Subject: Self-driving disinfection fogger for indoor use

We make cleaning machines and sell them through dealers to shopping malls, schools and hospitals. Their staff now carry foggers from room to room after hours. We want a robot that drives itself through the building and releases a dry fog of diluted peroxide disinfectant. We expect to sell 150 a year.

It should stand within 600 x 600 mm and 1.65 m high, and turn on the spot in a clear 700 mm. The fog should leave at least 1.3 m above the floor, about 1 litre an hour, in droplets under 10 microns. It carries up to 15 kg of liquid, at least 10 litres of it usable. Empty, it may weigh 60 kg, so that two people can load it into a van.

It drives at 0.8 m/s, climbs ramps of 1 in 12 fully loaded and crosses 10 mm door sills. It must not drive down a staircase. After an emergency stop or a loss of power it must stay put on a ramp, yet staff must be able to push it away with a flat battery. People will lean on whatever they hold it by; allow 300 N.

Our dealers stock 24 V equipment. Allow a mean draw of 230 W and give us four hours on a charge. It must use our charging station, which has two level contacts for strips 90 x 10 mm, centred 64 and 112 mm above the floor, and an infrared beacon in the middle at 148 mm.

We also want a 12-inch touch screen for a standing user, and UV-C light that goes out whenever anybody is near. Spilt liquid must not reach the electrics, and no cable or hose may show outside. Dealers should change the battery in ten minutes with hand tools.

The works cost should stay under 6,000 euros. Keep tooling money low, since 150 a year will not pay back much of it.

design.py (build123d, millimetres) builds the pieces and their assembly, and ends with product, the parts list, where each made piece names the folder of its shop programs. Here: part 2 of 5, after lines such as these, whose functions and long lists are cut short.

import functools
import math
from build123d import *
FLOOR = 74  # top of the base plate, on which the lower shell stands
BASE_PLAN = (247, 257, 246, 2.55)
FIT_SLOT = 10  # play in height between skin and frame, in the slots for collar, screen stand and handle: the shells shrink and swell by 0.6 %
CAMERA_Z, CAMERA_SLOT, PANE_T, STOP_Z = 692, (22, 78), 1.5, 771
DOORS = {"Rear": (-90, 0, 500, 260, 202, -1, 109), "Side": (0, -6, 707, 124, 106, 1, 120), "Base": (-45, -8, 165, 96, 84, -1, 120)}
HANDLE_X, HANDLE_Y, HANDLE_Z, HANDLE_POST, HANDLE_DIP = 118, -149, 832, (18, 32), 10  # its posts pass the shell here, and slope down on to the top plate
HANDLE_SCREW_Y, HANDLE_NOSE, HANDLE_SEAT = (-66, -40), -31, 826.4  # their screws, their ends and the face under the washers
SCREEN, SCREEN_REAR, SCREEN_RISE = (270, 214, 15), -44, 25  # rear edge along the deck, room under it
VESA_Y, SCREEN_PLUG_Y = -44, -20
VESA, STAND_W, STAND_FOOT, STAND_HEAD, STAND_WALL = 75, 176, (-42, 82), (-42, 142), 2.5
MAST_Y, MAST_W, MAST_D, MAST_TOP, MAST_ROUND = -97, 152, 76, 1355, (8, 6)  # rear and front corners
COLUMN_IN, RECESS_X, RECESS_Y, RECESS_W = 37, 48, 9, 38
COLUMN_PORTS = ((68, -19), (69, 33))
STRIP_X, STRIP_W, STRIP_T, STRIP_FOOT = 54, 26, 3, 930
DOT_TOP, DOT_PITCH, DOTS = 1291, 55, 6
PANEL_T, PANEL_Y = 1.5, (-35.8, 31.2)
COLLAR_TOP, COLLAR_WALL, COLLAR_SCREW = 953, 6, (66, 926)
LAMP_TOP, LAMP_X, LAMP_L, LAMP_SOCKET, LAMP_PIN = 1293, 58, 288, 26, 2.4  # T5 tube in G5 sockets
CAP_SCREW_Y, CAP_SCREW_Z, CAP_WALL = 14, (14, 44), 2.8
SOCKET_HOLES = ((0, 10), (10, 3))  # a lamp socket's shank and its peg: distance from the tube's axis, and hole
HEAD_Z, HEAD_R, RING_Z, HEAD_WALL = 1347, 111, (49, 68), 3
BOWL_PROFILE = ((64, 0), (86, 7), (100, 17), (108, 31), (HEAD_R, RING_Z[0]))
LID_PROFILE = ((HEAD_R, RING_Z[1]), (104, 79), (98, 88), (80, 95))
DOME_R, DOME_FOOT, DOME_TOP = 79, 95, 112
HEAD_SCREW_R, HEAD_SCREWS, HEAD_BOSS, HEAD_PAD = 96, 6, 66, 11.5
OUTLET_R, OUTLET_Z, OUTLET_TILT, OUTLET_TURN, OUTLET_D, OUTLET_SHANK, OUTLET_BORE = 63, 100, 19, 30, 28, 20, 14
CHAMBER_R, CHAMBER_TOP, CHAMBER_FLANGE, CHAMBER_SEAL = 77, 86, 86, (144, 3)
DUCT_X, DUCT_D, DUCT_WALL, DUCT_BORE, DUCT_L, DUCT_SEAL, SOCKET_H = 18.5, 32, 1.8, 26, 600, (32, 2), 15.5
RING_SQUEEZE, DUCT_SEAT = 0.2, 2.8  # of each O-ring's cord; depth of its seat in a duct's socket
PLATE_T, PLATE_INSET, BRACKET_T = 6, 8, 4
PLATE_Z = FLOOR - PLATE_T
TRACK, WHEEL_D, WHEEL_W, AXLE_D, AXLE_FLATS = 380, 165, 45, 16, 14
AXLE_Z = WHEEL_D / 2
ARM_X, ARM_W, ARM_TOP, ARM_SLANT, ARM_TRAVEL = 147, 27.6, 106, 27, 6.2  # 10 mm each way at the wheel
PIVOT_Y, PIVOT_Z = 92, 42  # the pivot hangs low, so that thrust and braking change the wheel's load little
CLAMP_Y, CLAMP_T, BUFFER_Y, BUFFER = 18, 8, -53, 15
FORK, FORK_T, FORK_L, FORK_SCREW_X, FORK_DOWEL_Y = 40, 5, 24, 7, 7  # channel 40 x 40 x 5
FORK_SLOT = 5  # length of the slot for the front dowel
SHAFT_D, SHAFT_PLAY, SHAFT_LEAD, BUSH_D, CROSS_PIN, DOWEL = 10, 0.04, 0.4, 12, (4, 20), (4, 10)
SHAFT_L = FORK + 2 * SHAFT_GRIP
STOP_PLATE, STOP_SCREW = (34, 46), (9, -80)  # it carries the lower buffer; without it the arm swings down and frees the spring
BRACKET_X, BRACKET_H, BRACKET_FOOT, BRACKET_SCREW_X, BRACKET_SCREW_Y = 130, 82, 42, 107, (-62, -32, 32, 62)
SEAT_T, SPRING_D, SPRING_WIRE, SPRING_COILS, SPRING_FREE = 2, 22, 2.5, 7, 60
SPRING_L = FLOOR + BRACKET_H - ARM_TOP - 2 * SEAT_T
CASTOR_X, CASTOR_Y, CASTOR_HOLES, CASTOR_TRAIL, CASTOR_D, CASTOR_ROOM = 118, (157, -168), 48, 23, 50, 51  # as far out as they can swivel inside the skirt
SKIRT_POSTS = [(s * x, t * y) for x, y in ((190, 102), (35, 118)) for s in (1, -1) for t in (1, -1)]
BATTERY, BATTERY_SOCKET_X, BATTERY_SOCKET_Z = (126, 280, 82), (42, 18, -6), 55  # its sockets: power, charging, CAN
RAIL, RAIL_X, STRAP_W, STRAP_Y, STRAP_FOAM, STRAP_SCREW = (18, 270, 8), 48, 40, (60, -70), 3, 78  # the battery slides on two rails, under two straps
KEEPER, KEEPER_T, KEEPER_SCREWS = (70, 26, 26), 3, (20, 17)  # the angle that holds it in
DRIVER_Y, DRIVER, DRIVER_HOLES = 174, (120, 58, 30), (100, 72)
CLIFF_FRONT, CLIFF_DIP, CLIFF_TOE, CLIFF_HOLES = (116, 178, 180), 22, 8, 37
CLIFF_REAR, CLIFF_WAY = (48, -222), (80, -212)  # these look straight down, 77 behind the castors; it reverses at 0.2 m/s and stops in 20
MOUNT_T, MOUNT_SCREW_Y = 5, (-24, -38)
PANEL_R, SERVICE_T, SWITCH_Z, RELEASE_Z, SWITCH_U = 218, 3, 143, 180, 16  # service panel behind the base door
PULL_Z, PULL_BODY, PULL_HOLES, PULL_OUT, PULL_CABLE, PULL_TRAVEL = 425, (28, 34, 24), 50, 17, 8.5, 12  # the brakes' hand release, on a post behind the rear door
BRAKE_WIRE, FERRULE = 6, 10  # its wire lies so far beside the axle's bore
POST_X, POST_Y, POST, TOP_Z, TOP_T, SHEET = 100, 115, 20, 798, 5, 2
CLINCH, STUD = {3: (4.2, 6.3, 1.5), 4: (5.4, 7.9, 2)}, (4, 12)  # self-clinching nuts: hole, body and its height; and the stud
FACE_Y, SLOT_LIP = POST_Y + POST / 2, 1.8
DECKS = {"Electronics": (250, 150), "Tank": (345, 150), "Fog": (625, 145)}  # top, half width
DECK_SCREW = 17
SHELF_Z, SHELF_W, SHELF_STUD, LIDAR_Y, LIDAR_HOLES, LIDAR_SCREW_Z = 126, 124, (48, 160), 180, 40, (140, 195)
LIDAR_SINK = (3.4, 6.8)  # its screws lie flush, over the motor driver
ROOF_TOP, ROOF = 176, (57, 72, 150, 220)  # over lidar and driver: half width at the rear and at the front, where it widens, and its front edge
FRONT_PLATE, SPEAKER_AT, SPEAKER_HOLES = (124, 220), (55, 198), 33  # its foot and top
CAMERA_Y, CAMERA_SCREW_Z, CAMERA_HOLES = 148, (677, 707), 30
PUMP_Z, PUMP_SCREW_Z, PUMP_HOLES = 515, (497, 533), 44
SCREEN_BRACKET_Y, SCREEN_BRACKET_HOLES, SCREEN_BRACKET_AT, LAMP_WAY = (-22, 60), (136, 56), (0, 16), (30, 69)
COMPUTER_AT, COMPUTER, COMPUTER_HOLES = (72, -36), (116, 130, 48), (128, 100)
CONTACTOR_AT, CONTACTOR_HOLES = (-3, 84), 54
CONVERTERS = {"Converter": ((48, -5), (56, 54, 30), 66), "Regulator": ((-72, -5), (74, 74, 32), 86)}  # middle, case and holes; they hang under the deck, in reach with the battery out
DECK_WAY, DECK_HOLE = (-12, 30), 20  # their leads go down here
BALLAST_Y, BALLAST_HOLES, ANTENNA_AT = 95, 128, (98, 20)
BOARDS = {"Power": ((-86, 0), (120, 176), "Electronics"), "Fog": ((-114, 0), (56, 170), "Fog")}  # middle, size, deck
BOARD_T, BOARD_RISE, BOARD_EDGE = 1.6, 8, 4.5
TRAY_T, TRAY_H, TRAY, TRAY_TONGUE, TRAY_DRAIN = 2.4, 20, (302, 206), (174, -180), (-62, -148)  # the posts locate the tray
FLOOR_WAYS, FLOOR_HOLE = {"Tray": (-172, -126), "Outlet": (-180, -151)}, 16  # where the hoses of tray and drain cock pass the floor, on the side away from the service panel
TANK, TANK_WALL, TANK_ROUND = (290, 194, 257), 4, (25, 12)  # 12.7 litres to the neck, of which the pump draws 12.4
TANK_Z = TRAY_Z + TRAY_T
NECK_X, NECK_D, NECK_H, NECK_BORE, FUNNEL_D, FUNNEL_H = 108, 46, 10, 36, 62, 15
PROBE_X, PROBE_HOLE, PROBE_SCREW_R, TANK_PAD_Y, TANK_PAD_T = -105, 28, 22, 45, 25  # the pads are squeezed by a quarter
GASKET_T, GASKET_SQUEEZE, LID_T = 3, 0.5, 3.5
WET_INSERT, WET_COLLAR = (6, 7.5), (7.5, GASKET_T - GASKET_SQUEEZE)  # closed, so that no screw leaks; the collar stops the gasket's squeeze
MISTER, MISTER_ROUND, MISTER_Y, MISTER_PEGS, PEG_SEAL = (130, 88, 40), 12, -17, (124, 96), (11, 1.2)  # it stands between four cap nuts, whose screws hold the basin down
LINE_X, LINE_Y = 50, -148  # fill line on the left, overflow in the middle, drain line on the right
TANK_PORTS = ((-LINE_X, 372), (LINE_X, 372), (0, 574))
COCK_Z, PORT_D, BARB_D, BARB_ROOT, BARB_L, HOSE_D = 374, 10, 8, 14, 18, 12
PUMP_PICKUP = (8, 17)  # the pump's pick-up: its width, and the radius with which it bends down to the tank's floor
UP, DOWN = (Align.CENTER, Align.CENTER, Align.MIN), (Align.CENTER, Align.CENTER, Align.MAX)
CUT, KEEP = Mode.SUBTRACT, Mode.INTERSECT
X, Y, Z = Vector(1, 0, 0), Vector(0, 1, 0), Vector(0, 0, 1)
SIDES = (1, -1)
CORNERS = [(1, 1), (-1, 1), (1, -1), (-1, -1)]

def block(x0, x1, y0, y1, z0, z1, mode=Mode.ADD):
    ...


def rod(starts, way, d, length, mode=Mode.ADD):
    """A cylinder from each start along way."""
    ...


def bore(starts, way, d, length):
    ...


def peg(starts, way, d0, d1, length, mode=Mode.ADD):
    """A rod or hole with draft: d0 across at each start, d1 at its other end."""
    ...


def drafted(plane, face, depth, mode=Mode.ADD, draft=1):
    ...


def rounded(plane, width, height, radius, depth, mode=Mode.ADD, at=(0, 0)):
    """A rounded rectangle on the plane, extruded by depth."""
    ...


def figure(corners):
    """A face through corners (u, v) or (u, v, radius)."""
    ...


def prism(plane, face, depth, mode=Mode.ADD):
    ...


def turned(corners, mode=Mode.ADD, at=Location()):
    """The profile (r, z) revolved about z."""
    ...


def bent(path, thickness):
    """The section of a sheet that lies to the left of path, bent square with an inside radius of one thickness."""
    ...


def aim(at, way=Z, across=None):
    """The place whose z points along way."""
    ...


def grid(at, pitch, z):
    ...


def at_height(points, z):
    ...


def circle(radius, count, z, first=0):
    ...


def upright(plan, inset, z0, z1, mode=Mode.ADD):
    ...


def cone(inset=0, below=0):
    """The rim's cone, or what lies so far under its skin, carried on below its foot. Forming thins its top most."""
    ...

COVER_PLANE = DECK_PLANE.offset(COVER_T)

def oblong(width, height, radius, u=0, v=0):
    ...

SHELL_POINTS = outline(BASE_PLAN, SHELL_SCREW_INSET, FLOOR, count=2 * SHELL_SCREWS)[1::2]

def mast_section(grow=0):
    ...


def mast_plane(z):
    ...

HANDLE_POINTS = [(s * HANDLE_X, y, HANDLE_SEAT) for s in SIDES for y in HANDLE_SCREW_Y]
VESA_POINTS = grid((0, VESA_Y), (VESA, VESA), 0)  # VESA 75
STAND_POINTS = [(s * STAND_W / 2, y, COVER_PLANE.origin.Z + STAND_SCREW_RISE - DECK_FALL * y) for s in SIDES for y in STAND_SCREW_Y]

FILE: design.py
def make_screen_stand():
    """Drawn on the cover's plane."""
    middle = SCREEN_REAR + SCREEN[1] / 2
    with BuildPart() as stand:
        for inset, mode in ((0, Mode.ADD), (STAND_WALL, CUT)):
            for (rear, front), z in ((STAND_FOOT, 0), (STAND_HEAD, SCREEN_RISE)):
                with BuildSketch(Plane.XY.offset(z - inset)):
                    with Locations((0, (rear + front - 3 * inset) / 2)):
                        RectangleRounded(STAND_W - 2 * inset, front - rear - 5 * inset, 12 - inset)
            loft(mode=mode)
        bore([(x, y + middle, 10) for x, y, _ in VESA_POINTS], Z, 4.5, SCREEN_RISE)
        bore([(0, middle + SCREEN_PLUG_Y, 10)], Z, 30, SCREEN_RISE)
        for point in STAND_POINTS[:2]:
            prism(Plane(COVER_PLANE.to_local_coords(Vector(point)) + X, x_dir=Y, z_dir=-X), oblong(4.5, 4.5 + FIT_SLOT, 2.2), STAND_W + 2, CUT)
    return stand.part


# ======== Mast

MAST_FOOT = TOP_Z + TOP_T
CAP_H = MAST_TOP - LAMP_TOP
LAMP_ENDS = ((LAMP_TOP, 1), (LAMP_TOP - LAMP_L - 2 * LAMP_SOCKET, -1))  # the face of each lamp cap, and the way that the cap lies from it
PORT_POINTS = [(s * x, MAST_Y + y) for s in SIDES for x, y in COLUMN_PORTS]


def column_section():
    """The right column's extrusion: seats for strip and LED bar at the rear, the lamp's recess at the side, a groove for each panel."""
    x, y, (rear, front) = MAST_W / 2, MAST_D / 2, MAST_ROUND
    near, far, web = RECESS_Y - RECESS_W / 2, RECESS_Y + RECESS_W / 2, RECESS_X - 3
    seat, bar = (STRIP_X - STRIP_W / 2, STRIP_X + STRIP_W / 2), (STRIP_X - 10, STRIP_X + 10)
    groove = lambda v: [(COLUMN_IN, v + PANEL_T / 2 + 0.2), (COLUMN_IN + 2.5, v + PANEL_T / 2 + 0.2), (COLUMN_IN + 2.5, v - PANEL_T / 2 - 0.2), (COLUMN_IN, v - PANEL_T / 2 - 0.2)]
    edge = figure([(COLUMN_IN, -y), (seat[0], -y), (seat[0], STRIP_T - y), (bar[0], STRIP_T - y), (bar[0], 9 - y), (bar[1], 9 - y), (bar[1], STRIP_T - y),
                   (seat[1], STRIP_T - y), (seat[1], -y), (x, -y, rear), (x, near, 1), (RECESS_X, near, 0.5), (RECESS_X, far, 0.5), (x, far, 1), (x, y, front),
                   (COLUMN_IN, y), *groove(PANEL_Y[1]), (COLUMN_IN, far), (web, far), (web, near), (COLUMN_IN, near), *groove(PANEL_Y[0])])
    return edge - oblong(22, 14, 2, 51, -19.5) - oblong(20, 5, 2, 52.5, y - 5)


def column_holes():
    """Each hole of the right column: start, way, diameter, depth, and whether it is tapped."""
    length = MAST_TOP - MAST_FOOT
    holes = [((x, y, z), way, 5, 16, True) for x, y in COLUMN_PORTS for z, way in ((0, Z), (length, -Z))]
    for face, way in LAMP_ENDS:
        holes += [((RECESS_X, RECESS_Y + t * CAP_SCREW_Y, face + way * z - MAST_FOOT), -X, 3, 3, True) for t in SIDES for z in CAP_SCREW_Z]
        holes.append(((RECESS_X, RECESS_Y, face + way * CAP_H / 2 - MAST_FOOT), -X, 12, 3, False))
    return holes + [((COLLAR_SCREW[0], MAST_D / 2, COLLAR_SCREW[1] - MAST_FOOT), -Y, 4, 5.6, True)]


@functools.cache
def make_right_column():
    with BuildPart() as column:
        prism(Plane.XY, column_section(), MAST_TOP - MAST_FOOT)
        for start, way, d, depth, _ in column_holes():
            bore([start], way, d, depth)
    return column.part


def make_left_column():
    with BuildPart() as column:
        add(make_right_column())
        mirror(about=Plane.YZ, mode=Mode.REPLACE)
    return column.part


def make_mast_panel():
    with BuildPart() as panel:
        Box(2 * COLUMN_IN + 4.6, MAST_TOP - MAST_FOOT - 1, PANEL_T, align=(Align.CENTER, Align.MIN, Align.MIN))
    return panel.part


def make_mast_strip():
    with BuildPart() as strip:
        Box(STRIP_W - 0.4, MAST_TOP - STRIP_FOOT - 1, STRIP_T, align=(Align.CENTER, Align.MIN, Align.MIN))
        bore([(0, DOT_TOP - STRIP_FOOT - k * DOT_PITCH, 0) for k in range(DOTS)], Z, 5, STRIP_T)
    return strip.part


def make_led_bar():
    """Six emitters, whose lenses stand in the strip's holes."""
    with BuildPart() as bar:
        block(-9.5, 9.5, -DOTS * DOT_PITCH + 25, 25, 0, 3)
        for k in range(DOTS):
            turned([(0, 3), (2.2, 3), (2.2, 8.6, 1.5), (0, 8.6)], at=Pos(0, -k * DOT_PITCH))
    return bar.part


def make_lamp_cap(drilled=True):
    """It closes an end of the recess and carries a socket: x runs out of the recess, z away from the lamp."""
    depth, width, height = MAST_W / 2 - RECESS_X, RECESS_W - 0.4, CAP_H - 0.2
    screws = [Vector(0, t * CAP_SCREW_Y, z) for t in SIDES for z in CAP_SCREW_Z]
    with BuildPart() as cap:
        drafted(Plane((depth, 0, height / 2), x_dir=Y, z_dir=-X), oblong(width, height, 1), depth, draft=0.6)
        drafted(Plane((0, 0, height / 2), x_dir=Y, z_dir=X), oblong(width - 2 * CAP_WALL + 0.6, height - 2 * CAP_WALL + 0.6, 1.5), depth - CAP_WALL, CUT, 0.6)
        peg(screws, X, 7, 7.6, depth - 1)
        peg(screws, X, 4, 3.4, depth - CAP_WALL, CUT)
        for screw in screws:
            turned([(0, 0), (3.5, 0), (3.35, -1), (1.7, -2.65), (1.7, -CAP_WALL), (0, -CAP_WALL)], CUT, aim(screw + X * depth, X))
        if drilled:
            for x, d in SOCKET_HOLES:
                bore([(LAMP_X - RECESS_X + x, 0, 0)], Z, d, 4)
    return cap.part


def make_lamp_socket():
    """G5. The tube's pins come in through the notch and are locked by a quarter turn; a flat back on the recess's floor and a peg in the cap keep the body from turning."""
    face, back, (peg_x, peg_d) = LAMP_SOCKET - 0.25, RECESS_X - LAMP_X + 0.2, SOCKET_HOLES[1]
    with BuildPart() as socket:  # its rotor is drawn locked and as one with it
        turned([(0, -6), (4.5, -6), (5.35, -3.1), (4.95, -3.1), (4.95, 0), (0, 0)])
        prism(Plane.XY, figure([(back, -9), (9, -9, 8.9), (9, 9, 8.9), (back, 9)]), face)
        rounded(Plane.XY, 10, 8, 3, 4, at=(peg_x - 2, 0))
        rod([(peg_x, 0, 0)], -Z, peg_d - 0.1, 4)
        bore([(0, 0, -6)], Z, 4, 10)
        bore([(0, s * 2.4, face) for s in SIDES], -Z, LAMP_PIN, 8)
        block(5, 10, -1.4, 1.4, face - 8, face, CUT)
    return socket.part


def make_uv_tube():
    with BuildPart() as tube:
        Cylinder(7.95, LAMP_L)
        rod([(0, s * 2.4, -LAMP_L / 2 - 7) for s in SIDES], Z, LAMP_PIN, LAMP_L + 14)
    return tube.part


COLLAR_POINTS = [(s * COLLAR_SCREW[0], MAST_Y + MAST_D / 2 + 3.6, COLLAR_SCREW[1]) for s in SIDES]


def make_mast_collar():
    with BuildPart() as collar:
        prism(mast_plane(880), mast_section(COLLAR_WALL), COLLAR_TOP - 880)
        chamfer(collar.edges().group_by(Axis.Z)[-1], 1)
        prism(mast_plane(870), Pos(0, -0.4) * mast_section(0.5), 100, CUT)  # its screws draw it against the mast's front
        add(cone(-0.15, 15), mode=CUT)
        for point in COLLAR_POINTS:
            for way, d in ((-Y, 4.5), (Y, 8.4)):
                prism(Plane(point, x_dir=X, z_dir=way), oblong(d, d + FIT_SLOT, d / 2), 5, CUT)
    return collar.part


# ======== Head, drawn about its axis from the underside of the bowl

HEAD_POINTS = circle(HEAD_SCREW_R, HEAD_SCREWS, HEAD_BOSS - HEAD_WALL, 30)
OUTLET_PLACES = [Rot(0, 0, OUTLET_TURN + 90 * k) * Pos(OUTLET_R, 0, OUTLET_Z) * Rot(0, OUTLET_TILT, 0) for k in range(4)]


def duct_sockets(at, way):
    """Two sockets that stand on a wall. An O-ring in each one's mouth seals round its duct, which is free to slide."""
    feet = [at + X * s * DUCT_X for s in SIDES]
    peg(feet, way, DUCT_D + 6.6, DUCT_D + 6.2, SOCKET_H)
    peg(feet, way, DUCT_D + 0.3, DUCT_D + 0.9, SOCKET_H, CUT)
    seat = DUCT_D + 2 * DUCT_SEAL[1] * (1 - RING_SQUEEZE)
    peg([foot + way * (SOCKET_H - DUCT_SEAT) for foot in feet], way, seat - 0.05, seat + 0.05, DUCT_SEAT, CUT)
    peg(feet, -way, DUCT_BORE, DUCT_BORE + 0.2, 4, CUT)


def bowl_body(inset=0):
    top = RING_Z[0]
    curve = [(r - inset * z / top, z + inset * (1 - z / top) * 1.2) for r, z in BOWL_PROFILE]
    with BuildPart() as body:
        with BuildSketch(Plane.XZ):
            with BuildLine():
                Spline(curve)
                Polyline(curve[-1], (0, top), (0, curve[0][1]), curve[0])
            make_face()
        revolve(axis=Axis.Z)
    return body.part


def bowl_room(inset):
    """What lies so far inside the bowl's skin, over the mast's seat and round the screws' wells."""
    seat = MAST_TOP - HEAD_Z
    with BuildPart() as room:
        add(bowl_body(inset))
        drafted(Plane.XY, mast_section(0.5 + inset), seat + (HEAD_PAD - seat) * inset / HEAD_WALL, CUT)
        peg(at_height(HEAD_POINTS, 0), Z, 8.6 + 1.3 * inset, 7.2 + 1.3 * inset, HEAD_BOSS, CUT)
    return room.part


def make_head_bowl():
    with BuildPart() as bowl:
        add(bowl_body() - bowl_room(HEAD_WALL))
        peg(at_height(HEAD_POINTS, RING_Z[0]), Z, 11.46, 11.1, HEAD_BOSS - RING_Z[0])
        peg(at_height(HEAD_POINTS, 0), Z, 8.6, 7.2, HEAD_BOSS - HEAD_WALL, CUT)
        bore(HEAD_POINTS, Z, 3.8, HEAD_WALL)
        drafted(Plane.XY, mast_section(0.5), MAST_TOP - HEAD_Z, CUT)  # the mast's seat
        peg([(x, y - MAST_Y, 0) for x, y in PORT_POINTS], Z, 5.3, 5.6, HEAD_PAD, CUT)
        peg([(s * DUCT_X, 0, 0) for s in SIDES], Z, DUCT_D + 0.5, DUCT_D + 1, HEAD_PAD, CUT)
    return bowl.part


def make_head_ring():
    """Its two lips centre bowl and lid."""
    (foot, top), inner = RING_Z, HEAD_R - HEAD_WALL - 0.4
    with BuildPart() as ring:
        turned([(inner - 0.6, foot - 4), (inner, foot), (HEAD_R + 0.5, foot, 0.5), (HEAD_R + 0.5, top, 0.5), (inner - 0.2, top), (inner - 2, top + 2.5), (inner - 3.6, top + 2.5),
                (inner - 2, top - 1), (inner + 1.4, top - 3), (inner + 1.4, foot + 3), (inner - 2, foot + 1), (inner - 2.2, foot - 4)])
    return ring.part


def lid_underside(inset):
    """The lid's profile so far under its skin, from its rim inward."""
    (r0, z0), (r1, z1), (r2, z2), (r3, z3) = LID_PROFILE
    return [(r0 - 1.15 * inset, z0), (r1 - 0.85 * inset, z1 - 0.55 * inset), (r2 - 0.65 * inset, z2 - 0.85 * inset), (r3 + 2, z3 - 0.8 - 1.05 * inset)]


def make_head_lid():
    clamp, skirt = CHAMBER_TOP + 3, CHAMBER_FLANGE + 0.3
    bosses = at_height(HEAD_POINTS, HEAD_BOSS)
    with BuildPart() as lid:
        peg(bosses, Z, 6.8, 7.5, 24)
        turned([(0, HEAD_BOSS), (HEAD_R - 2, HEAD_BOSS), *lid_underside(1), (0, DOME_FOOT)], KEEP)
        turned([LID_PROFILE[0], (HEAD_R - 0.05, RING_Z[1] + 1.5), (*LID_PROFILE[1], 60), (*LID_PROFILE[2], 8), LID_PROFILE[3], (DOME_R + 0.5, DOME_FOOT), (DOME_R + 0.3, clamp), (DOME_R + 2.6, clamp), *lid_underside(HEAD_WALL)[::-1]])
        turned([(skirt, clamp + 2), (skirt + 0.2, clamp - 5), (skirt + 1.7, clamp - 5), (skirt + 1.9, clamp + 1)])  # it centres the cap and the chamber
        peg(bosses, Z, 2.9, 2.6, 17, CUT)
    return lid.part


CHAMBER_FLOOR = HEAD_PAD + SOCKET_H


def chamber_wall(inset):
    """The chamber's profile so far inside its skin, from its axis up to its flange."""
    return [(0, CHAMBER_FLOOR + inset), (40, CHAMBER_FLOOR + inset), (CHAMBER_R - 1 - inset, CHAMBER_FLOOR + 17 + 0.7 * inset), (CHAMBER_R - inset, CHAMBER_TOP - 3.4)]


def make_fog_chamber():
    """Its floor drains back into the ducts."""
    with BuildPart() as chamber:
        turned([*chamber_wall(0), (CHAMBER_FLANGE - 0.1, CHAMBER_TOP - 3.4), (CHAMBER_FLANGE, CHAMBER_TOP), (CHAMBER_R - 1.5, CHAMBER_TOP), (CHAMBER_R - 2.45, CHAMBER_TOP - 1.6),
                *chamber_wall(2.5)[::-1]])
        duct_sockets(Z * CHAMBER_FLOOR, -Z)
        rod(circle(CHAMBER_FLANGE - 2, 2, CHAMBER_TOP, OUTLET_TURN), Z, 2.6, 2.5)  # these clock the cap
    return chamber.part


def make_outlet_cap():
    """Its spigot carries an O-ring into the chamber's mouth."""
    spigot, groove, inside = CHAMBER_R - 3, CHAMBER_R - 2.5 - CHAMBER_SEAL[1] * (1 - RING_SQUEEZE), CHAMBER_R - 7.5
    with BuildPart() as cap:
        with BuildSketch(Plane.XZ):
            with BuildLine():
                outer = TangentArc((0, DOME_TOP), (DOME_R, DOME_FOOT), tangent=(1, 0))
                inner = TangentArc((0, DOME_TOP - 3), (inside, DOME_FOOT + 0.5), tangent=(1, 0))
                Polyline(outer @ 1, (DOME_R, CHAMBER_TOP + 3), (CHAMBER_FLANGE, CHAMBER_TOP + 3), (CHAMBER_FLANGE, CHAMBER_TOP),
                         *((r, CHAMBER_TOP - down) for r, down in ((spigot, 0), (spigot, 2), (groove, 2), (groove, 6), (spigot, 6), (spigot - 0.5, 8), (inside, 8))), inner @ 1)
                Line(outer @ 0, inner @ 0)
            make_face()
        revolve(axis=Axis.Z)
        for place in OUTLET_PLACES:
            turned([(0, 0), (OUTLET_SHANK / 2 + 2.5, 0), (OUTLET_SHANK / 2 + 2.5, -6), (0, -6)], at=place)
            turned([(0, 5), (OUTLET_D / 2 + 0.2, 5), (OUTLET_D / 2 + 0.2, 0), (OUTLET_SHANK / 2, 0), (OUTLET_SHANK / 2, -7), (0, -7)], CUT, place)
        for k in range(4):  # a flat outlet between each two round ones
            rounded(Plane.XY.rotated((0, 0, OUTLET_TURN + 45 + 90 * k)).offset(DOME_FOOT), 5, 26, 2.5, 20, CUT, at=(56, 0))
        for point in circle(CHAMBER_FLANGE, 2, CHAMBER_TOP, OUTLET_TURN):  # notches for the chamber's pins
            rounded(Plane(point, x_dir=(point.X, point.Y, 0), z_dir=Z), 8, 3, 1, 3, CUT)
    return cap.part


OUTLET_PROFILE = [(OUTLET_BORE / 2, -6), (OUTLET_SHANK / 2 - 0.45, -6), (OUTLET_SHANK / 2 - 0.05, -5.6), (OUTLET_SHANK / 2 - 0.05, 0), (OUTLET_D / 2, 0),
                  (OUTLET_D / 2, 5), (OUTLET_D / 2 - 1, 6), (OUTLET_BORE / 2, 6)]


def make_fog_outlet():
    with BuildPart() as outlet:
        turned(OUTLET_PROFILE)
    return outlet.part


# ======== Chassis. In steel plate, a hole of 3, 4, 5 or 6 is tapped unless it takes a dowel; thin sheet takes self-clinching nuts and studs

CASTORS = [(s * CASTOR_X, y, PLATE_Z) for y in CASTOR_Y for s in SIDES]
CASTOR_POINTS = [point for castor in CASTORS for point in grid(castor, (CASTOR_HOLES, CASTOR_HOLES), 0)]
POST_POINTS = [(s * POST_X, t * POST_Y, 0) for s, t in CORNERS]
BRACKET_POINTS = [(s * BRACKET_SCREW_X, y, 0) for s in SIDES for y in BRACKET_SCREW_Y]
FORK_POINTS = [(s * ARM_X + t * FORK_SCREW_X, PIVOT_Y, 0) for s in SIDES for t in SIDES]
DOWEL_POINTS = [(s * ARM_X, PIVOT_Y + t * FORK_DOWEL_Y, 0) for s in SIDES for t in SIDES]
BUFFER_POINTS = [(s * ARM_X, BUFFER_Y, 0) for s in SIDES]
STOP_POINTS = [(s * ARM_X + t * STOP_SCREW[0], STOP_SCREW[1], 0) for s in SIDES for t in SIDES]
BATTERY_Z, BATTERY_REAR = FLOOR + RAIL[2], FACE_Y - 0.3 - BATTERY[1]  # the front plate stops it
BATTERY_Y, BATTERY_TOP = BATTERY_REAR + BATTERY[1] / 2, BATTERY_Z + BATTERY[2]
STRAP_POINTS = [(s * STRAP_SCREW, y, 0) for y in STRAP_Y for s in SIDES]
KEEPER_POINTS = [(s * KEEPER_SCREWS[0], BATTERY_REAR - KEEPER_SCREWS[1], 0) for s in SIDES]
CLIFF_POINTS = [(s * CLIFF_REAR[0] + t * CLIFF_HOLES / 2, CLIFF_REAR[1], 0) for s in SIDES for t in SIDES]
CLIFF_WAYS = [(s * CLIFF_WAY[0], CLIFF_WAY[1], 0) for s in SIDES]
MOUNTS = [Pos(s * CLIFF_FRONT[0], CLIFF_FRONT[1], FLOOR) * Rot(0, 0, -s * CLIFF_TOE) for s in SIDES]
MOUNT_SEAT = aim((0, 0, CLIFF_FRONT[2] - FLOOR), -Y.rotate(Axis.X, -CLIFF_DIP), X) * Rot(0, 0, 90)  # the sensor's place on its mount
MOUNT_POINTS = [(mount * Pos(0, y)).position for mount in MOUNTS for y in MOUNT_SCREW_Y]
SERVICE = Location((0, 0, FLOOR)) * Rot(0, 0, DOORS["Base"][0]) * Pos(PANEL_R, 0)  # x points out through the base door
SERVICE_HOLES = [(15, t * 14, 0) for t in SIDES]
SERVICE_POINTS = [(SERVICE * Pos(point)).position for point in SERVICE_HOLES]

def make_base_plate():
    """Castors, forks and stop plates are screwed to it from below, so that they come off with the shell in place."""
    inner, outer, arm, y, tail = (TRACK - WHEEL_W) / 2 - 4, (TRACK + WHEEL_W) / 2 + 4, BRACKET_X, WHEEL_D / 2 + 8, BUFFER_Y - 18
    well = [(inner, -y), (outer, -y), (outer, y), (inner, y), (inner, PIVOT_Y - 15), (arm, PIVOT_Y - 15), (arm, 14), (arm - 18, 14), (arm - 18, -14), (arm, -14), (arm, tail), (inner, tail)]
    with BuildPart() as plate:
        upright(BASE_PLAN, PLATE_INSET, 0, PLATE_T)
        for s in SIDES:
            prism(Plane.XY, figure([(s * u, v, 4) for u, v in well]), PLATE_T, CUT)
        bore(CASTOR_POINTS, Z, 6, PLATE_T)
        bore(POST_POINTS, Z, 5.5, PLATE_T)
        bore(BRACKET_POINTS + FORK_POINTS + STOP_POINTS, Z, 5, PLATE_T)
        bore(DOWEL_POINTS, Z, DOWEL[0], PLATE_T)
        bore(at_height(SHELL_POINTS, 0), Z, 4.5, PLATE_T)
        bore(STRAP_POINTS + KEEPER_POINTS + at_height(SKIRT_POSTS + SERVICE_POINTS + MOUNT_POINTS, 0), Z, 4, PLATE_T)
        bore(CLIFF_POINTS, Z, 3, PLATE_T)
        bore(CLIFF_WAYS, Z, 15, PLATE_T)
        bore(at_height(FLOOR_WAYS.values(), 0), Z, FLOOR_HOLE, PLATE_T)
    return plate.part


def make_drive_bracket():
    """It takes the spring's push. The left one is the same piece turned round."""
    seat = ARM_X - BRACKET_X
    with BuildPart() as bracket:
        prism(Plane.XZ.offset(-75), bent([(-BRACKET_FOOT, 0), (0, 0), (0, BRACKET_H), (2 * seat, BRACKET_H)], BRACKET_T), 150)
        block(-20, 0, -14, 14, 0, 42, CUT)  # the motor's lead and the brake's cable pass here
        bore([(BRACKET_SCREW_X - BRACKET_X, y, 0) for y in BRACKET_SCREW_Y], Z, 5.5, BRACKET_T)
        bore([(seat, 0, BRACKET_H)], Z, 4, BRACKET_T)
        bore([(seat, t * BUFFER_Y, BRACKET_H) for t in SIDES], Z, 4.5, BRACKET_T)
    return bracket.part


def make_stop_plate():
    """Drawn about its buffer."""
    (width, length), (x, y) = STOP_PLATE, STOP_SCREW
    with BuildPart() as plate:
        rounded(Plane.XY, width, length, 5, BRACKET_T, at=(0, (y - BUFFER_Y) / 2))
        bore([(0, 0, 0)], Z, 4.5, BRACKET_T)
        bore([(t * x, y - BUFFER_Y, 0) for t in SIDES], Z, 5.5, BRACKET_T)
    return plate.part


def fork_section():
    x = FORK / 2
    return figure([(-x, 0), (x, 0), (x, FORK), (x - FORK_T, FORK), (x - FORK_T, FORK_T, 1), (FORK_T - x, FORK_T, 1), (FORK_T - x, FORK), (-x, FORK)])


FORK_PIVOT, FORK_HOLES = (FORK / 2, PLATE_Z - PIVOT_Z, FORK_L / 2), [(t * FORK_SCREW_X, 0, FORK_L / 2) for t in SIDES]
FORK_DOWEL_HOLE, FORK_DOWEL_SLOT = (0, 0, FORK_L / 2 - FORK_DOWEL_Y), (0, 0, FORK_L / 2 + FORK_DOWEL_Y)


def make_pivot_fork():
    """It hangs under the base plate on two dowels, one in a hole and one in a slot, which set the wheel's toe within 0.2 degrees, and has a bush in each leg."""
    with BuildPart() as fork:
        prism(Plane.XY, fork_section(), FORK_L)
        bore([FORK_PIVOT], -X, BUSH_D, FORK)
        bore(FORK_HOLES, Y, 5.5, FORK_T)
        bore([FORK_DOWEL_HOLE], Y, DOWEL[0], FORK_T)
        with BuildSketch(Plane(FORK_DOWEL_SLOT, x_dir=Z, z_dir=Y)):
            SlotOverall(FORK_SLOT, DOWEL[0])
        extrude(amount=FORK_T, mode=CUT)
    return fork.part


SHAFT_R = (SHAFT_D - SHAFT_PLAY) / 2
SHAFT_PROFILE = [(SHAFT_R - SHAFT_LEAD, 0), (SHAFT_R, 1.5), (SHAFT_R, SHAFT_L - 1.5), (SHAFT_R - SHAFT_LEAD, SHAFT_L)]
SHAFT_PIN = Vector(0, 0, SHAFT_L / 2)


def make_pivot_shaft():
    """Each arm is pinned to a shaft of its own, which turns in the two bushes of its fork, so that each wheel follows the floor by itself."""
    with BuildPart() as shaft:
        turned([(0, 0), *SHAFT_PROFILE, (0, SHAFT_L)])
        bore([SHAFT_PIN + Y * SHAFT_D], -Y, CROSS_PIN[0], 2 * SHAFT_D)
    return shaft.part


ARM_BELLY = AXLE_Z - AXLE_FLATS / 2 + 0.3  # the clamp bears on the axle's flat, not on the arm
ARM_PLANE = Plane((0, PIVOT_Y, PIVOT_Z), x_dir=X, z_dir=Z.rotate(Axis.X, -ARM_SLANT))  # the arm is drawn about its pivot, with y along it


def arm_outline():
    """Seen from the side: the pivot low in front, the axle's notch in the middle, and a tail that lies flat on each buffer at the end of its travel."""
    nose, notch, flat = PIVOT_Y + 11, AXLE_D / 2 + 0.05, AXLE_Z + AXLE_FLATS / 2
    swung = lambda y, z, turn: tuple(Vector(y - PIVOT_Y, z - PIVOT_Z).rotate(Axis.Z, turn) + (PIVOT_Y, PIVOT_Z))[:2]
    high, low = ([swung(BUFFER_Y + y, z, turn) for y in (13, -9)] for z, turn in ((FLOOR + BRACKET_H - BUFFER, ARM_TRAVEL), (PLATE_Z + BUFFER, -ARM_TRAVEL)))
    side = figure([(nose, PIVOT_Z - 11, 10), (nose, PIVOT_Z + 11, 10), (PIVOT_Y - 6, PIVOT_Z + 11, 10), (26, ARM_TOP, 10), (-22, ARM_TOP, 10), (*high[0], 6), (*high[1], 1), (*low[1], 1),
                   (*low[0], 6), (-30, ARM_BELLY, 2), (-notch, ARM_BELLY, 0.6), (-notch, flat, 4.2), (notch, flat, 4.2), (notch, ARM_BELLY, 0.6), (34, ARM_BELLY, 10),
                   (PIVOT_Y - 12, PIVOT_Z - 11, 10)])
    return Rot(0, 0, ARM_SLANT) * Pos(-PIVOT_Y, -PIVOT_Z) * side


ARM_TAPS = [(ARM_PLANE.to_local_coords(Vector(0, y, z)), way.rotate(Axis.X, ARM_SLANT), d, depth)
            for y, z, way, d, depth in (*((t * CLAMP_Y, ARM_BELLY, Z, 6, 17) for t in SIDES), (0, ARM_TOP, -Z, 4, 6))]
PIN_HOLE = (Y.rotate(Axis.X, ARM_SLANT) * 11, -Y.rotate(Axis.X, ARM_SLANT), CROSS_PIN[0], 38)  # level and right through, so that a punch drives the cross pin out again


def make_wheel_arm():
    with BuildPart() as arm:
        prism(Plane.YZ.offset(-ARM_W / 2), arm_outline(), ARM_W)
        bore([(-ARM_W / 2, 0, 0)], X, SHAFT_D, ARM_W)
        chamfer([edge for edge in arm.edges().filter_by(GeomType.CIRCLE) if edge.is_closed], 0.4)
        for start, way, d, depth in (*ARM_TAPS, PIN_HOLE):
            bore([start], way, d, depth)
    return arm.part


def make_axle_clamp():
    with BuildPart() as clamp:
        rounded(Plane.XY, ARM_W, 2 * CLAMP_Y + 20, 4, CLAMP_T)
        bore([(0, t * CLAMP_Y, 0) for t in SIDES], Z, 6.6, CLAMP_T)
    return clamp.part


SEAT_PROFILE = [(2.25, 0), (SPRING_D / 2, 0), (SPRING_D / 2, SEAT_T), (SPRING_D / 2 - SPRING_WIRE - 0.3, SEAT_T), (SPRING_D / 2 - SPRING_WIRE - 0.3, 5), (SPRING_D / 2 - SPRING_WIRE - 1.3, 6), (2.25, 6)]


def make_spring_seat():
    with BuildPart() as seat:
        turned(SEAT_PROFILE)
    return seat.part


def make_tube(outer, inner, length):
    with BuildPart() as tube:
        Cylinder(outer / 2, length, align=UP)
        Hole(inner / 2)
    return tube.part


def make_wheel_spring():
    return make_tube(SPRING_D, SPRING_D - 2 * SPRING_WIRE, SPRING_L)


def make_pivot_bush():
    with BuildPart() as bush:
        turned([(5.02, 1), (9, 1), (9, 0), (6.02, 0), (6.02, 0.8 - FORK_T), (5.5, -FORK_T), (5.02, -FORK_T)])
    return bush.part


def make_buffer():
    with BuildPart() as buffer:
        turned([(0, -10), (2, -10), (2, 0), (BUFFER / 2, 0), (BUFFER / 2, BUFFER), (0, BUFFER)])
    return buffer.part


# The hub motor is one bought unit; z points outward along its axle
HUB_SHOULDER, HUB_END, HUB_BEARINGS = ARM_X + ARM_W / 2 - TRACK / 2, ARM_X - ARM_W / 2 - TRACK / 2, (-21, 9)


def make_hub_stator():
    with BuildPart() as stator:
        turned([(4, HUB_END), (AXLE_D / 2, HUB_END), (AXLE_D / 2, HUB_SHOULDER), (10, HUB_SHOULDER), (10, -21), (8.5, -21), (8.5, -11), (11, -11), (11, -10), (51, -10),
                (51, 10), (36, 10), (36, -6), (11, -6), (11, 9), (8.5, 9), (8.5, 19), (0, 19), (0, -4), (4, -4)])
        for t in SIDES:
            block(-9, 9, t * AXLE_FLATS / 2, t * 9, HUB_END, HUB_SHOULDER, CUT)
        with PolarLocations(51, 27):
            Box(6, 2, 20, mode=CUT)
        bore(circle(23, 6, -10), Z, 14, 4)
        bore([(BRAKE_WIRE, 0, HUB_END)], Z, 2, -HUB_END - 1)
        bore([(BRAKE_WIRE - 1, 0, -2)], X, 2, 7)
    return stator.part


def make_hub_winding():
    with BuildPart() as winding:
        turned([(37, 10), (47.5, 10), (47.5, 15, 2), (37, 15, 2)])
    return winding.part


def make_hub_brake():
    """Its springs press the lining on the rotor's boss unless its coil is fed or its release wire is pulled, which leaves the axle through a ferrule."""
    with BuildPart() as brake:
        turned([(11, -6), (35, -6), (35, 8.8), (23, 8.8), (23, 7), (11, 7)])
        rod([(BRAKE_WIRE - 0.75, 0, -2)], X, 1.5, 7)
        rod([(BRAKE_WIRE, 0, HUB_END)], Z, 1.4, -HUB_END - 2)
        rod([(BRAKE_WIRE, 0, HUB_END)], -Z, 5.5, FERRULE)
    return brake.part


def make_hub_rotor():
    """The rim with its ring of magnets, and both covers."""
    with BuildPart() as rotor:
        turned([(0, 22), (18, 22), (24, 20), (66, 20), (66, -20), (24, -20), (20, -22), (10.3, -22), (10.3, -21.1), (17.55, -21.1), (17.55, -11), (22, -11), (24, -17), (55, -17), (55, -11),
                (51.6, -11), (51.6, 11), (55, 11), (55, 17), (35, 17), (35, 9), (17.55, 9), (17.55, 19.1), (10, 19.1), (10, 20), (0, 20)])
        bore(circle(60, 6, 20), -Z, 7, 1.5)
    return rotor.part


def make_hub_bearing():
    return make_tube(35, 17, 10)  # 6003, sealed


def make_tyre():
    with BuildPart() as tyre:
        turned([(66, -WHEEL_W / 2), (WHEEL_D / 2, -WHEEL_W / 2, 10), (WHEEL_D / 2, WHEEL_W / 2, 10), (66, WHEEL_W / 2)])
    return tyre.part


CASTOR_AXLE = Vector(0, -CASTOR_TRAIL, CASTOR_D / 2 - PLATE_Z)


def make_castor_plate():
    with BuildPart() as plate:
        rounded(Plane.XY, 60, 60, 5, -2)
        bore(grid((0, 0), (CASTOR_HOLES, CASTOR_HOLES), 0), -Z, 6.2, 2)
        turned([(0, -2), (14.4, -2), (18.4, -5.6), (4, -5.6), (4, -12.2), (5.8, -12.2), (3.6, -14), (0, -14)])  # upper race and king pin
    return plate.part


def make_castor_fork():
    _, y, z = CASTOR_AXLE
    with BuildPart() as fork:
        prism(Plane.XZ.offset(-40), bent([(-12.5, -60), (-12.5, -12), (12.5, -12), (12.5, -60)], 2), 80)
        prism(Plane.YZ.offset(-20), figure([(20, -10), (-20, -10), (y - 9, z - 8, 7), (y + 3, z - 8, 6), (20, -18)]), 40, KEEP)
        turned([(0, -10), (20, -10), (18.4, -5.7), (0, -5.7)])  # lower race
        Hole(4.1)
        rod([CASTOR_AXLE - X * 15], X, 6, 30)
        rod([CASTOR_AXLE - X * 18.4, CASTOR_AXLE + X * 14.5], X, 10, 3.9)
    return fork.part


def make_castor_wheel():
    r = CASTOR_D / 2
    with BuildPart() as wheel:
        turned([(3.1, -12.3), (7.4, -12.3), (7.4, -4), (16.5, -4), (19, -10), (r, -10, 3), (r, 10, 3), (19, 10), (16.5, 4), (7.4, 4), (7.4, 12.3), (3.1, 12.3)], at=aim(CASTOR_AXLE, X))
    return wheel.part


def make_battery():
    width, length, height = BATTERY
    with BuildPart() as battery:
        rounded(Plane.XZ.offset(-length / 2), width, height, 6, length, at=(0, height / 2))
        chamfer(battery.faces().sort_by(Axis.Y)[-1].edges(), 2)
        for x, d in zip(BATTERY_SOCKET_X, (16, 16, 10)):
            rod([(x, -length / 2, BATTERY_SOCKET_Z)], -Y, d, 10)
        rod([(x, -length / 2, 37) for x in BATTERY_SOCKET_X[:2]], -Y, 14, 6)  # caps of its own two fuses
        prism(Plane.XY.offset(height / 2), oblong(36, 44, 6, -36, -length / 2) - oblong(26, 34, 3, -36, -length / 2), 12)  # grip
    return battery.part


def make_battery_rail():
    with BuildPart() as rail:
        rounded(Plane.XY, *RAIL[:2], 4, RAIL[2])
    return rail.part


def make_strap_pad():
    with BuildPart() as pad:
        rounded(Plane.XY, BATTERY[0] - 20, STRAP_W, 3, STRAP_FOAM + 1)  # squeezed by a quarter
    return pad.part


def make_battery_strap():
    x, top = BATTERY[0] / 2 + 0.8, BATTERY_TOP + STRAP_FOAM - FLOOR
    with BuildPart() as strap:
        prism(Plane.XZ.offset(-STRAP_W / 2), bent([(-STRAP_SCREW - 8, 0), (-x, 0), (-x, top), (x, top), (x, 0), (STRAP_SCREW + 8, 0)], SHEET), STRAP_W)
        bore([(s * STRAP_SCREW, 0, 0) for s in SIDES], Z, 4.5, SHEET)
    return strap.part


def make_battery_keeper():
    width, length, height = KEEPER
    with BuildPart() as keeper:
        prism(Plane.YZ.offset(-width / 2), bent([(-length, 0), (0, 0), (0, height)], KEEPER_T), width)
        bore(moved(KEEPER_POINTS, -Y * BATTERY_REAR), Z, 4.5, KEEPER_T)
    return keeper.part


def make_cliff_mount():
    with BuildPart() as mount:
        top, heel = CLIFF_FRONT[2] - FLOOR, MOUNT_SCREW_Y[1] - 7
        prism(Plane.YZ.offset(-7), figure([(8, 0), (-3, top - 4), (-4, top + 1), (-11, top - 3), (-17, MOUNT_T, 2), (heel, MOUNT_T), (heel, 0)]), 14)
        rounded(Plane(MOUNT_SEAT), 14, CLIFF_HOLES + 9, 3, 7)
        bore([(MOUNT_SEAT * Pos(0, t * CLIFF_HOLES / 2)).position for t in SIDES], Plane(MOUNT_SEAT).z_dir, 2.2, 7)
        bore([(0, y, 0) for y in MOUNT_SCREW_Y], Z, 4.5, MOUNT_T)
    return mount.part


def make_service_panel():
    """Main switch and charging socket below, and above them the button that asks the controller to open the brakes."""
    low, high = SWITCH_Z - FLOOR, RELEASE_Z - FLOOR
    with BuildPart() as panel:
        prism(Plane.XZ.offset(-24), bent([(-SERVICE_T, low), (-SERVICE_T, 0), (22, 0)], SERVICE_T), 48)
        rounded(Plane.YZ, 68, high - low + 40, 4, -SERVICE_T, at=(0, (low + high) / 2))
        for t, z, d in ((1, low, 22.3), (-1, low, 16.2), (1, high, 16.2)):
            bore([(0, t * SWITCH_U, z)], -X, d, SERVICE_T)
        bore(SERVICE_HOLES, Z, 4.5, SERVICE_T)
    return panel.part


def make_pull_body():
    """It stands on z = 0, with x up; its spring draws the handle back, and both cables leave it below."""
    width, length, height = PULL_BODY
    with BuildPart() as body:
        rounded(Plane.XY, PULL_HOLES + 12, POST - 4, 4, SHEET)
        rounded(Plane.XY, length, width, 3, height)
        rod([(-length / 2, t * PULL_CABLE, PULL_OUT) for t in SIDES], -X, 7, FERRULE)
        bore([(length / 2, t * PULL_CABLE, PULL_OUT) for t in SIDES], -X, 6.1, length - 4)
        bore([(t * PULL_HOLES / 2, 0, 0) for t in SIDES], Z, 5.5, SHEET)
    return body.part


def make_pull_handle():
    """A stirrup: each leg pulls one wire, and the driver reaches the body's screws between them."""
    length = PULL_BODY[1]
    with BuildPart() as handle:
        rod([(4 - length / 2, t * PULL_CABLE, PULL_OUT) for t in SIDES], X, 6, length + 22)
        rod([(length / 2 + 26, -20, PULL_OUT)], Y, 10, 40)
    return handle.part


# ======== Frame

def post_section():
    """20 x 20 profile, slot 6."""
    r = POST / 2
    slot = [(-r, -r, 1.5), (-3.1, -r), (-3.1, SLOT_LIP - r), (-5.2, SLOT_LIP - r), (-5.2, -6.6), (-2.5, -3.5), (2.5, -3.5), (5.2, -6.6), (5.2, SLOT_LIP - r), (3.1, SLOT_LIP - r), (3.1, -r)]
    return figure([(*tuple(Vector(u, v).rotate(Axis.Z, 90 * k))[:2], *radius) for k in range(4) for u, v, *radius in slot]) - Face(Wire.make_circle(2.1))


POST_L, POST_TAP = TOP_Z - FLOOR, 16


def make_post():
    with BuildPart() as post:
        prism(Plane.XY, post_section(), POST_L)
        bore([(0, 0, 0), (0, 0, POST_L - POST_TAP)], Z, 5, POST_TAP)
    return post.part


def make_slot_nut():
    with BuildPart() as nut:
        prism(Plane.YZ.offset(-5), figure([(-2.9, 1), (-2.9, 0), (-4.9, 0), (-4.9, -1.4), (-3.3, -3.2), (3.3, -3.2), (4.9, -1.4), (4.9, 0), (2.9, 0), (2.9, 1)]), 10)
        Hole(2.5)
    return nut.part


def board_points(board):
    (x, y), (width, length), _ = BOARDS[board]
    return [(x + s * (width / 2 - BOARD_EDGE), y + t * (length / 2 - BOARD_EDGE), 0) for s in SIDES for t in (-1, 0, 1)]


COMPUTER_POINTS = grid(COMPUTER_AT, COMPUTER_HOLES, 0)
UNIT_POINTS = [(CONTACTOR_AT[0], CONTACTOR_AT[1] + t * CONTACTOR_HOLES / 2, 0) for t in SIDES]
CONVERTER_POINTS = [(x, y + t * pitch / 2, 0) for (x, y), _, pitch in CONVERTERS.values() for t in SIDES]
MISTER_POINTS = grid((0, MISTER_Y), MISTER_PEGS, 0)


def deck(name):
    """A channel whose flanges lap the posts' outer faces, with a wing to each side between the posts."""
    inner, wing, foot = POST_X - POST / 2 - 2, DECKS[name][1], -DECK_SCREW - 11
    prism(Plane.YZ.offset(-inner), bent([(-FACE_Y, foot), (-FACE_Y, -SHEET), (FACE_Y, -SHEET), (FACE_Y, foot)], SHEET), 2 * inner)
    rounded(Plane.XY, 2 * wing, 2 * (POST_Y - POST / 2 - 2), 25, -SHEET)
    for t in SIDES:
        prism(Plane.XZ.offset(-t * FACE_Y - (t > 0) * SHEET), oblong(2 * POST_X + POST, 22, 3, v=-DECK_SCREW), SHEET)
    bore([(s * POST_X, -FACE_Y - SHEET, -DECK_SCREW) for s in SIDES], Y, 5.5, 2 * (FACE_Y + SHEET))


def make_electronics_deck():
    with BuildPart() as plate:
        deck("Electronics")
        bore(COMPUTER_POINTS + UNIT_POINTS, -Z, CLINCH[4][0], SHEET)
        bore(CONVERTER_POINTS, -Z, STUD[0], SHEET)
        bore([(*DECK_WAY, 0)], -Z, DECK_HOLE, SHEET)
        bore(board_points("Power"), -Z, CLINCH[3][0], SHEET)
    return plate.part


def make_tank_deck():
    with BuildPart() as plate:
        deck("Tank")
    return plate.part


def make_fog_deck():
    with BuildPart() as plate:
        deck("Fog")
        rounded(Plane.XY, 2 * FUNNEL_D + 8, FUNNEL_D + 4, FUNNEL_D / 2, -SHEET, CUT, at=(NECK_X + FUNNEL_D / 2 + 2, 0))
        bore(MISTER_POINTS, -Z, 6.6, SHEET)
        bore(board_points("Fog"), -Z, CLINCH[3][0], SHEET)
    return plate.part


SCREEN_BRACKET_POINTS = grid(SCREEN_BRACKET_AT, SCREEN_BRACKET_HOLES, 0)
BALLAST_POINTS = [(s * BALLAST_HOLES / 2, BALLAST_Y, 0) for s in SIDES]


def make_top_plate():
    """It ties the posts, carries mast and screen, and its two wings take the handle."""
    x, wing, rear = POST_X + 7, HANDLE_X + HANDLE_POST[0] / 2, MAST_Y - MAST_D / 2 - 1
    half = [(COLUMN_IN + 3, rear, 3), (COLUMN_IN + 3, -FACE_Y + 1, 2), (x, -FACE_Y + 1, 5), (x, -105, 10), (wing, -85, 10), (wing, HANDLE_NOSE, 5), (x, HANDLE_NOSE + 12, 10), (x, FACE_Y, 5)]
    with BuildPart() as plate:
        prism(Plane.XY, figure(half + [(-u, *rest) for u, *rest in half[::-1]]), TOP_T)
        rounded(Plane.XY, 2 * RECESS_X - 4, DUCT_D + 14, 6, TOP_T, CUT, at=(0, MAST_Y + 2))  # ducts and the lamps' leads
        bore(POST_POINTS + at_height(PORT_POINTS, 0), Z, 5.5, TOP_T)
        bore([(*LAMP_WAY, 0)], Z, 15, TOP_T)
        bore(SCREEN_BRACKET_POINTS + BALLAST_POINTS, Z, 4, TOP_T)
        bore(at_height([ANTENNA_AT, *HANDLE_POINTS], 0), Z, 6, TOP_T)
    return plate.part


SCREEN_BRACKET_X = STAND_W / 2 - STAND_WALL - 0.2


def make_screen_bracket():
    x, (rear, front) = SCREEN_BRACKET_X, SCREEN_BRACKET_Y
    with BuildPart() as bracket:
        prism(Plane.XZ.offset(-front), bent([(-x, 130), (-x, 0), (x, 0), (x, 130)], SHEET), front - rear)
        split(bisect_by=Plane(Pos(0, 0, -MAST_FOOT) * COVER_PLANE.offset(SCREEN_RISE - STAND_WALL - FIT_SLOT / 2 - 1).location), keep=Keep.BOTTOM)
        bore([(u, v, w - MAST_FOOT) for u, v, w in STAND_POINTS[:2]], -X, CLINCH[4][0], STAND_W)
        bore(SCREEN_BRACKET_POINTS, Z, 4.5, SHEET)
    return bracket.part


LIDAR_POINTS = grid((0, LIDAR_Y), (LIDAR_HOLES, LIDAR_HOLES), SHELF_Z - SHEET)
DRIVER_POINTS = grid((0, DRIVER_Y), DRIVER_HOLES, SHELF_Z)
SHELF_POINTS = [(s * SHELF_STUD[0], FACE_Y, SHELF_STUD[1]) for s in SIDES]
SPEAKER_POINTS = [(x, FACE_Y + SHEET, z) for x, z, _ in grid(SPEAKER_AT, (SPEAKER_HOLES, SPEAKER_HOLES), 0)]


def make_front_plate():
    """It stops the battery, and carries the speaker and the two studs for the lidar's bracket."""
    foot, top = FRONT_PLATE
    with BuildPart() as plate:
        rounded(Plane.XZ.offset(-FACE_Y), 2 * POST_X + POST, top - foot, 4, -SHEET, at=(0, (top + foot) / 2))
        bore([(s * POST_X, FACE_Y, z) for s in SIDES for z in LIDAR_SCREW_Z], Y, 5.5, SHEET)
        bore([(SPEAKER_AT[0], FACE_Y, SPEAKER_AT[1])], Y, 37, SHEET)
        bore(SPEAKER_POINTS, -Y, CLINCH[3][0], SHEET)
        bore(SHELF_POINTS, Y, STUD[0], SHEET)
    return plate.part


def make_lidar_bracket(sunk=True):
    """The lidar stands on it and the motor driver hangs under it; with two nuts off, all three draw out through the front hatch, together with their roof."""
    back, top = FACE_Y + SHEET, SHELF_STUD[1] + 9
    with BuildPart() as bracket:
        prism(Plane.YZ.offset(-SHELF_W / 2), bent([(back, top), (back, SHELF_Z - SHEET), (DRIVER_Y + DRIVER_HOLES[1] / 2 + 7, SHELF_Z - SHEET)], SHEET), SHELF_W)
        bore(moved(SHELF_POINTS, Y * SHEET), Y, 4.5, SHEET)
        bore(DRIVER_POINTS, -Z, CLINCH[4][0], SHEET)
        if sunk:
            with Locations(*[Plane(point, z_dir=-Z) for point in LIDAR_POINTS]):
                CounterSinkHole(LIDAR_SINK[0] / 2, LIDAR_SINK[1] / 2, SHEET, 90)
    return bracket.part


def make_lidar_roof():
    """It keeps drips off the lidar and the driver's plugs, under the bracket's two nuts; the leads come down past its rear corners."""
    (narrow, wide, step, front), face, foot = ROOF, FACE_Y + 3 * SHEET, SHELF_STUD[1] - 9
    with BuildPart() as roof:
        prism(Plane.YZ.offset(-wide), bent([(face, foot), (face, ROOF_TOP - SHEET), (front, ROOF_TOP - SHEET)], SHEET), 2 * wide)
        for s in SIDES:
            block(s * narrow, s * (wide + 1), face - SHEET - 1, step, foot - 1, ROOF_TOP + 1, CUT)
        bore(moved(SHELF_POINTS, Y * 2 * SHEET), Y, 4.5, SHEET)
    return roof.part


CAMERA_POINTS = [(0, CAMERA_Y - SHEET, CAMERA_Z + t * CAMERA_HOLES / 2) for t in SIDES]


def make_camera_bracket():
    x, face, (low, high) = POST_X + POST / 2, CAMERA_Y - SHEET, CAMERA_SCREW_Z
    with BuildPart() as bracket:
        prism(Plane.XY.offset(low - 12), bent([(-x, FACE_Y), (-60, FACE_Y), (-60, face), (60, face), (60, FACE_Y), (x, FACE_Y)], SHEET), high - low + 24)
        bore([(s * POST_X, FACE_Y, z) for s in SIDES for z in CAMERA_SCREW_Z], Y, 5.5, SHEET)
        bore(CAMERA_POINTS, Y, 3.4, SHEET)
    return bracket.part


PUMP_POINTS = [(s * LINE_X + 30, -FACE_Y - SHEET, PUMP_Z + t * PUMP_HOLES / 2) for s in (-1, 1) for t in SIDES]


def make_pump_panel():
    with BuildPart() as panel:
        rounded(Plane.XY, 2 * POST_X + POST, 62, 4, SHEET)
        bore([(s * POST_X, z - PUMP_Z, 0) for s in SIDES for z in PUMP_SCREW_Z], Z, 5.5, SHEET)
        bore([(x, z - PUMP_Z, 0) for x, _, z in PUMP_POINTS], Z, CLINCH[4][0], SHEET)
    return panel.part


# ======== Liquid and fog

def tray_body(inset=0, above=0):
    """The drip tray's outer body, or what lies so far inside it."""
    def plan(z):
        d = inset + (TRAY_H - z) * math.tan(math.radians(3))
        x, y, u, v = TRAY[0] / 2 - d, TRAY[1] / 2 - d, TRAY_TONGUE[0] / 2 - d, TRAY_TONGUE[1] + d
        half = [(u, v, 18 - d), (u, -y, 6 + d), (x, -y, 28 - d), (x, y, 28 - d)]
        return Pos(0, 0, z) * figure(half + [(-a, *rest) for a, *rest in half[::-1]]).outer_wire()
    with BuildPart() as body:
        add(Solid.make_loft([plan(inset), plan(TRAY_H + above)], ruled=True))
        fillet(body.faces().sort_by(Axis.Z)[0].edges(), 6 - inset)
    return body.part


def make_drip_tray():
    with BuildPart() as tray:
        add(tray_body() - tray_body(TRAY_T, 1))
        bore([(*TRAY_DRAIN, 0)], Z, PORT_D, TRAY_T)
    return tray.part


@functools.cache
def tank_body(inset=0):
    """The tank's outer body, or its room; four ribs stiffen its sides and break the swell."""
    x, y, (corner, edge), rib = TANK[0] / 2 - inset, TANK[1] / 2 - inset, TANK_ROUND, 88
    foot = 13 + inset * math.tan(math.radians(22.5))
    side = [(x, y, corner - inset), (rib + foot, y, 14 - inset), (rib, y - foot, 10 + inset), (rib - foot, y, 14 - inset)]
    side += [(-u, *rest) for u, *rest in side[::-1]]
    with BuildPart() as body:
        prism(Plane.XY.offset(inset), figure(side + [(-u, -v, r) for u, v, r in side]), TANK[2] - 2 * inset)
        fillet(body.edges().group_by(Axis.Z)[0] + body.edges().group_by(Axis.Z)[-1], edge - inset)
        top, neck, flare = TANK[2] - inset, NECK_D / 2 - inset, 1 + 0.6 * inset
        turned([(0, top - 5), (neck + flare, top - 5), (neck + flare, top), (neck, top + flare), (neck, top + NECK_H), (0, top + NECK_H)], at=Pos(NECK_X, 0))
    return body.part


PROBE_POINTS = [point + X * PROBE_X for point in circle(PROBE_SCREW_R, 3, 0)]
TANK_HOLES = [*(((x, -TANK[1] / 2, z - TANK_Z), Y, PORT_D) for x, z in (*TANK_PORTS, (0, COCK_Z))), ((NECK_X, 0, TANK[2] + NECK_H), -Z, NECK_BORE),
              ((PROBE_X, 0, TANK[2]), -Z, PROBE_HOLE), *((point + Z * TANK[2], -Z, WET_INSERT[0]) for point in PROBE_POINTS)]


def make_tank():
    with BuildPart() as tank:
        add(tank_body() - tank_body(TANK_WALL))
        for start, way, d in TANK_HOLES:
            bore([start], way, d, TANK_WALL + 1)
    return tank.part


FUNNEL_PROFILE = [(14, -6), (NECK_BORE / 2 - 0.6, -6), (NECK_BORE / 2 - 0.1, -5.5), (NECK_BORE / 2 - 0.1, 0), (22, 0), (22, 3), (FUNNEL_D / 2, FUNNEL_H - 7), (FUNNEL_D / 2, FUNNEL_H),
                  (FUNNEL_D / 2 - 3, FUNNEL_H), (FUNNEL_D / 2 - 3, FUNNEL_H - 4), (14, 6)]


def make_filler_funnel():
    with BuildPart() as funnel:
        turned(FUNNEL_PROFILE)
    return funnel.part


def make_filler_plug():
    with BuildPart() as plug:
        turned([(0.75, -4), (13.4, -4), (14.2, -2), (14.2, 6), (16.5, 7), (16.5, 10), (5, 12), (5, 24), (10, 26), (10, 30), (0.75, 30)])
    return plug.part


def make_tank_pad():
    with BuildPart() as pad:
        rounded(Plane.XY, 108, 30, 4, TANK_PAD_T)
    return pad.part


def make_probe_gasket():
    with BuildPart() as gasket:
        rod([(0, 0, 0)], Z, 2 * PROBE_SCREW_R + 12, GASKET_T)
        bore([(0, 0, 0)], Z, PROBE_HOLE, GASKET_T)
        bore(circle(PROBE_SCREW_R, 3, 0), Z, WET_COLLAR[0] + 0.3, GASKET_T)
    return gasket.part


def make_level_probe():
    with BuildPart() as probe:
        turned([(0, 12), (9, 12), (9, 4), (PROBE_SCREW_R + 6, 4), (PROBE_SCREW_R + 6, 0), (4, 0), (4, -240), (0, -240)])
        rod([(0, 0, -20), (0, 0, -210)], -Z, 25, 25)  # floats: full and empty
        bore(circle(PROBE_SCREW_R, 3, 0), Z, 4.5, 4)
    return probe.part


def barb(root, way):
    """A tail for hose of 8 mm bore."""
    r = BARB_D / 2
    turned([(0, 0), (r, 0), (r, 11), (r + 0.4, 11), (r - 0.4, BARB_L), (0, BARB_L)], at=aim(root, way))


def weld_boss():
    """Its spigot enters a drilled hole, and its flange is welded to the wall at z = 0."""
    turned([(0, -3.5), (PORT_D / 2 - 0.1, -3.5), (PORT_D / 2 - 0.1, 0), (10, 0), (10, 3), (0, 3)])


def make_elbow(reach):
    with BuildPart() as elbow:
        weld_boss()
        rod([(0, 0, 0)], Z, 14, reach + 7)
        rod([(0, 0, reach)], X, 13, BARB_ROOT)
        barb((BARB_ROOT, 0, reach), X)
        bore([(0, 0, -4)], Z, 6.5, reach + 8)
        bore([(0, 0, reach)], X, 5.5, BARB_ROOT + BARB_L)
    return elbow.part


def make_pump_elbow():
    """Its pick-up bends down to the tank's floor; the spigot is short, so that the bend can be turned in through the port."""
    d, radius = PUMP_PICKUP
    with BuildPart() as elbow:
        add(make_elbow(-TANK[1] / 2 - LINE_Y))
        block(-6, 6, -6, 6, -4, -1.5, CUT)
        add(Solid.revolve(Face(Wire.make_circle(d / 2), [Wire.make_circle(2.75)]), 90, Axis((-radius, 0, 0), Y)))
    return elbow.part


def make_tray_outlet():
    with BuildPart() as outlet:
        turned([(0, -TRAY_T), (PORT_D / 2 - 0.1, -TRAY_T), (PORT_D / 2 - 0.1, 0), (10, 0), (10, 3), (0, 3)])
        barb((0, 0, 3), Z)
        Hole(2.75)
    return outlet.part
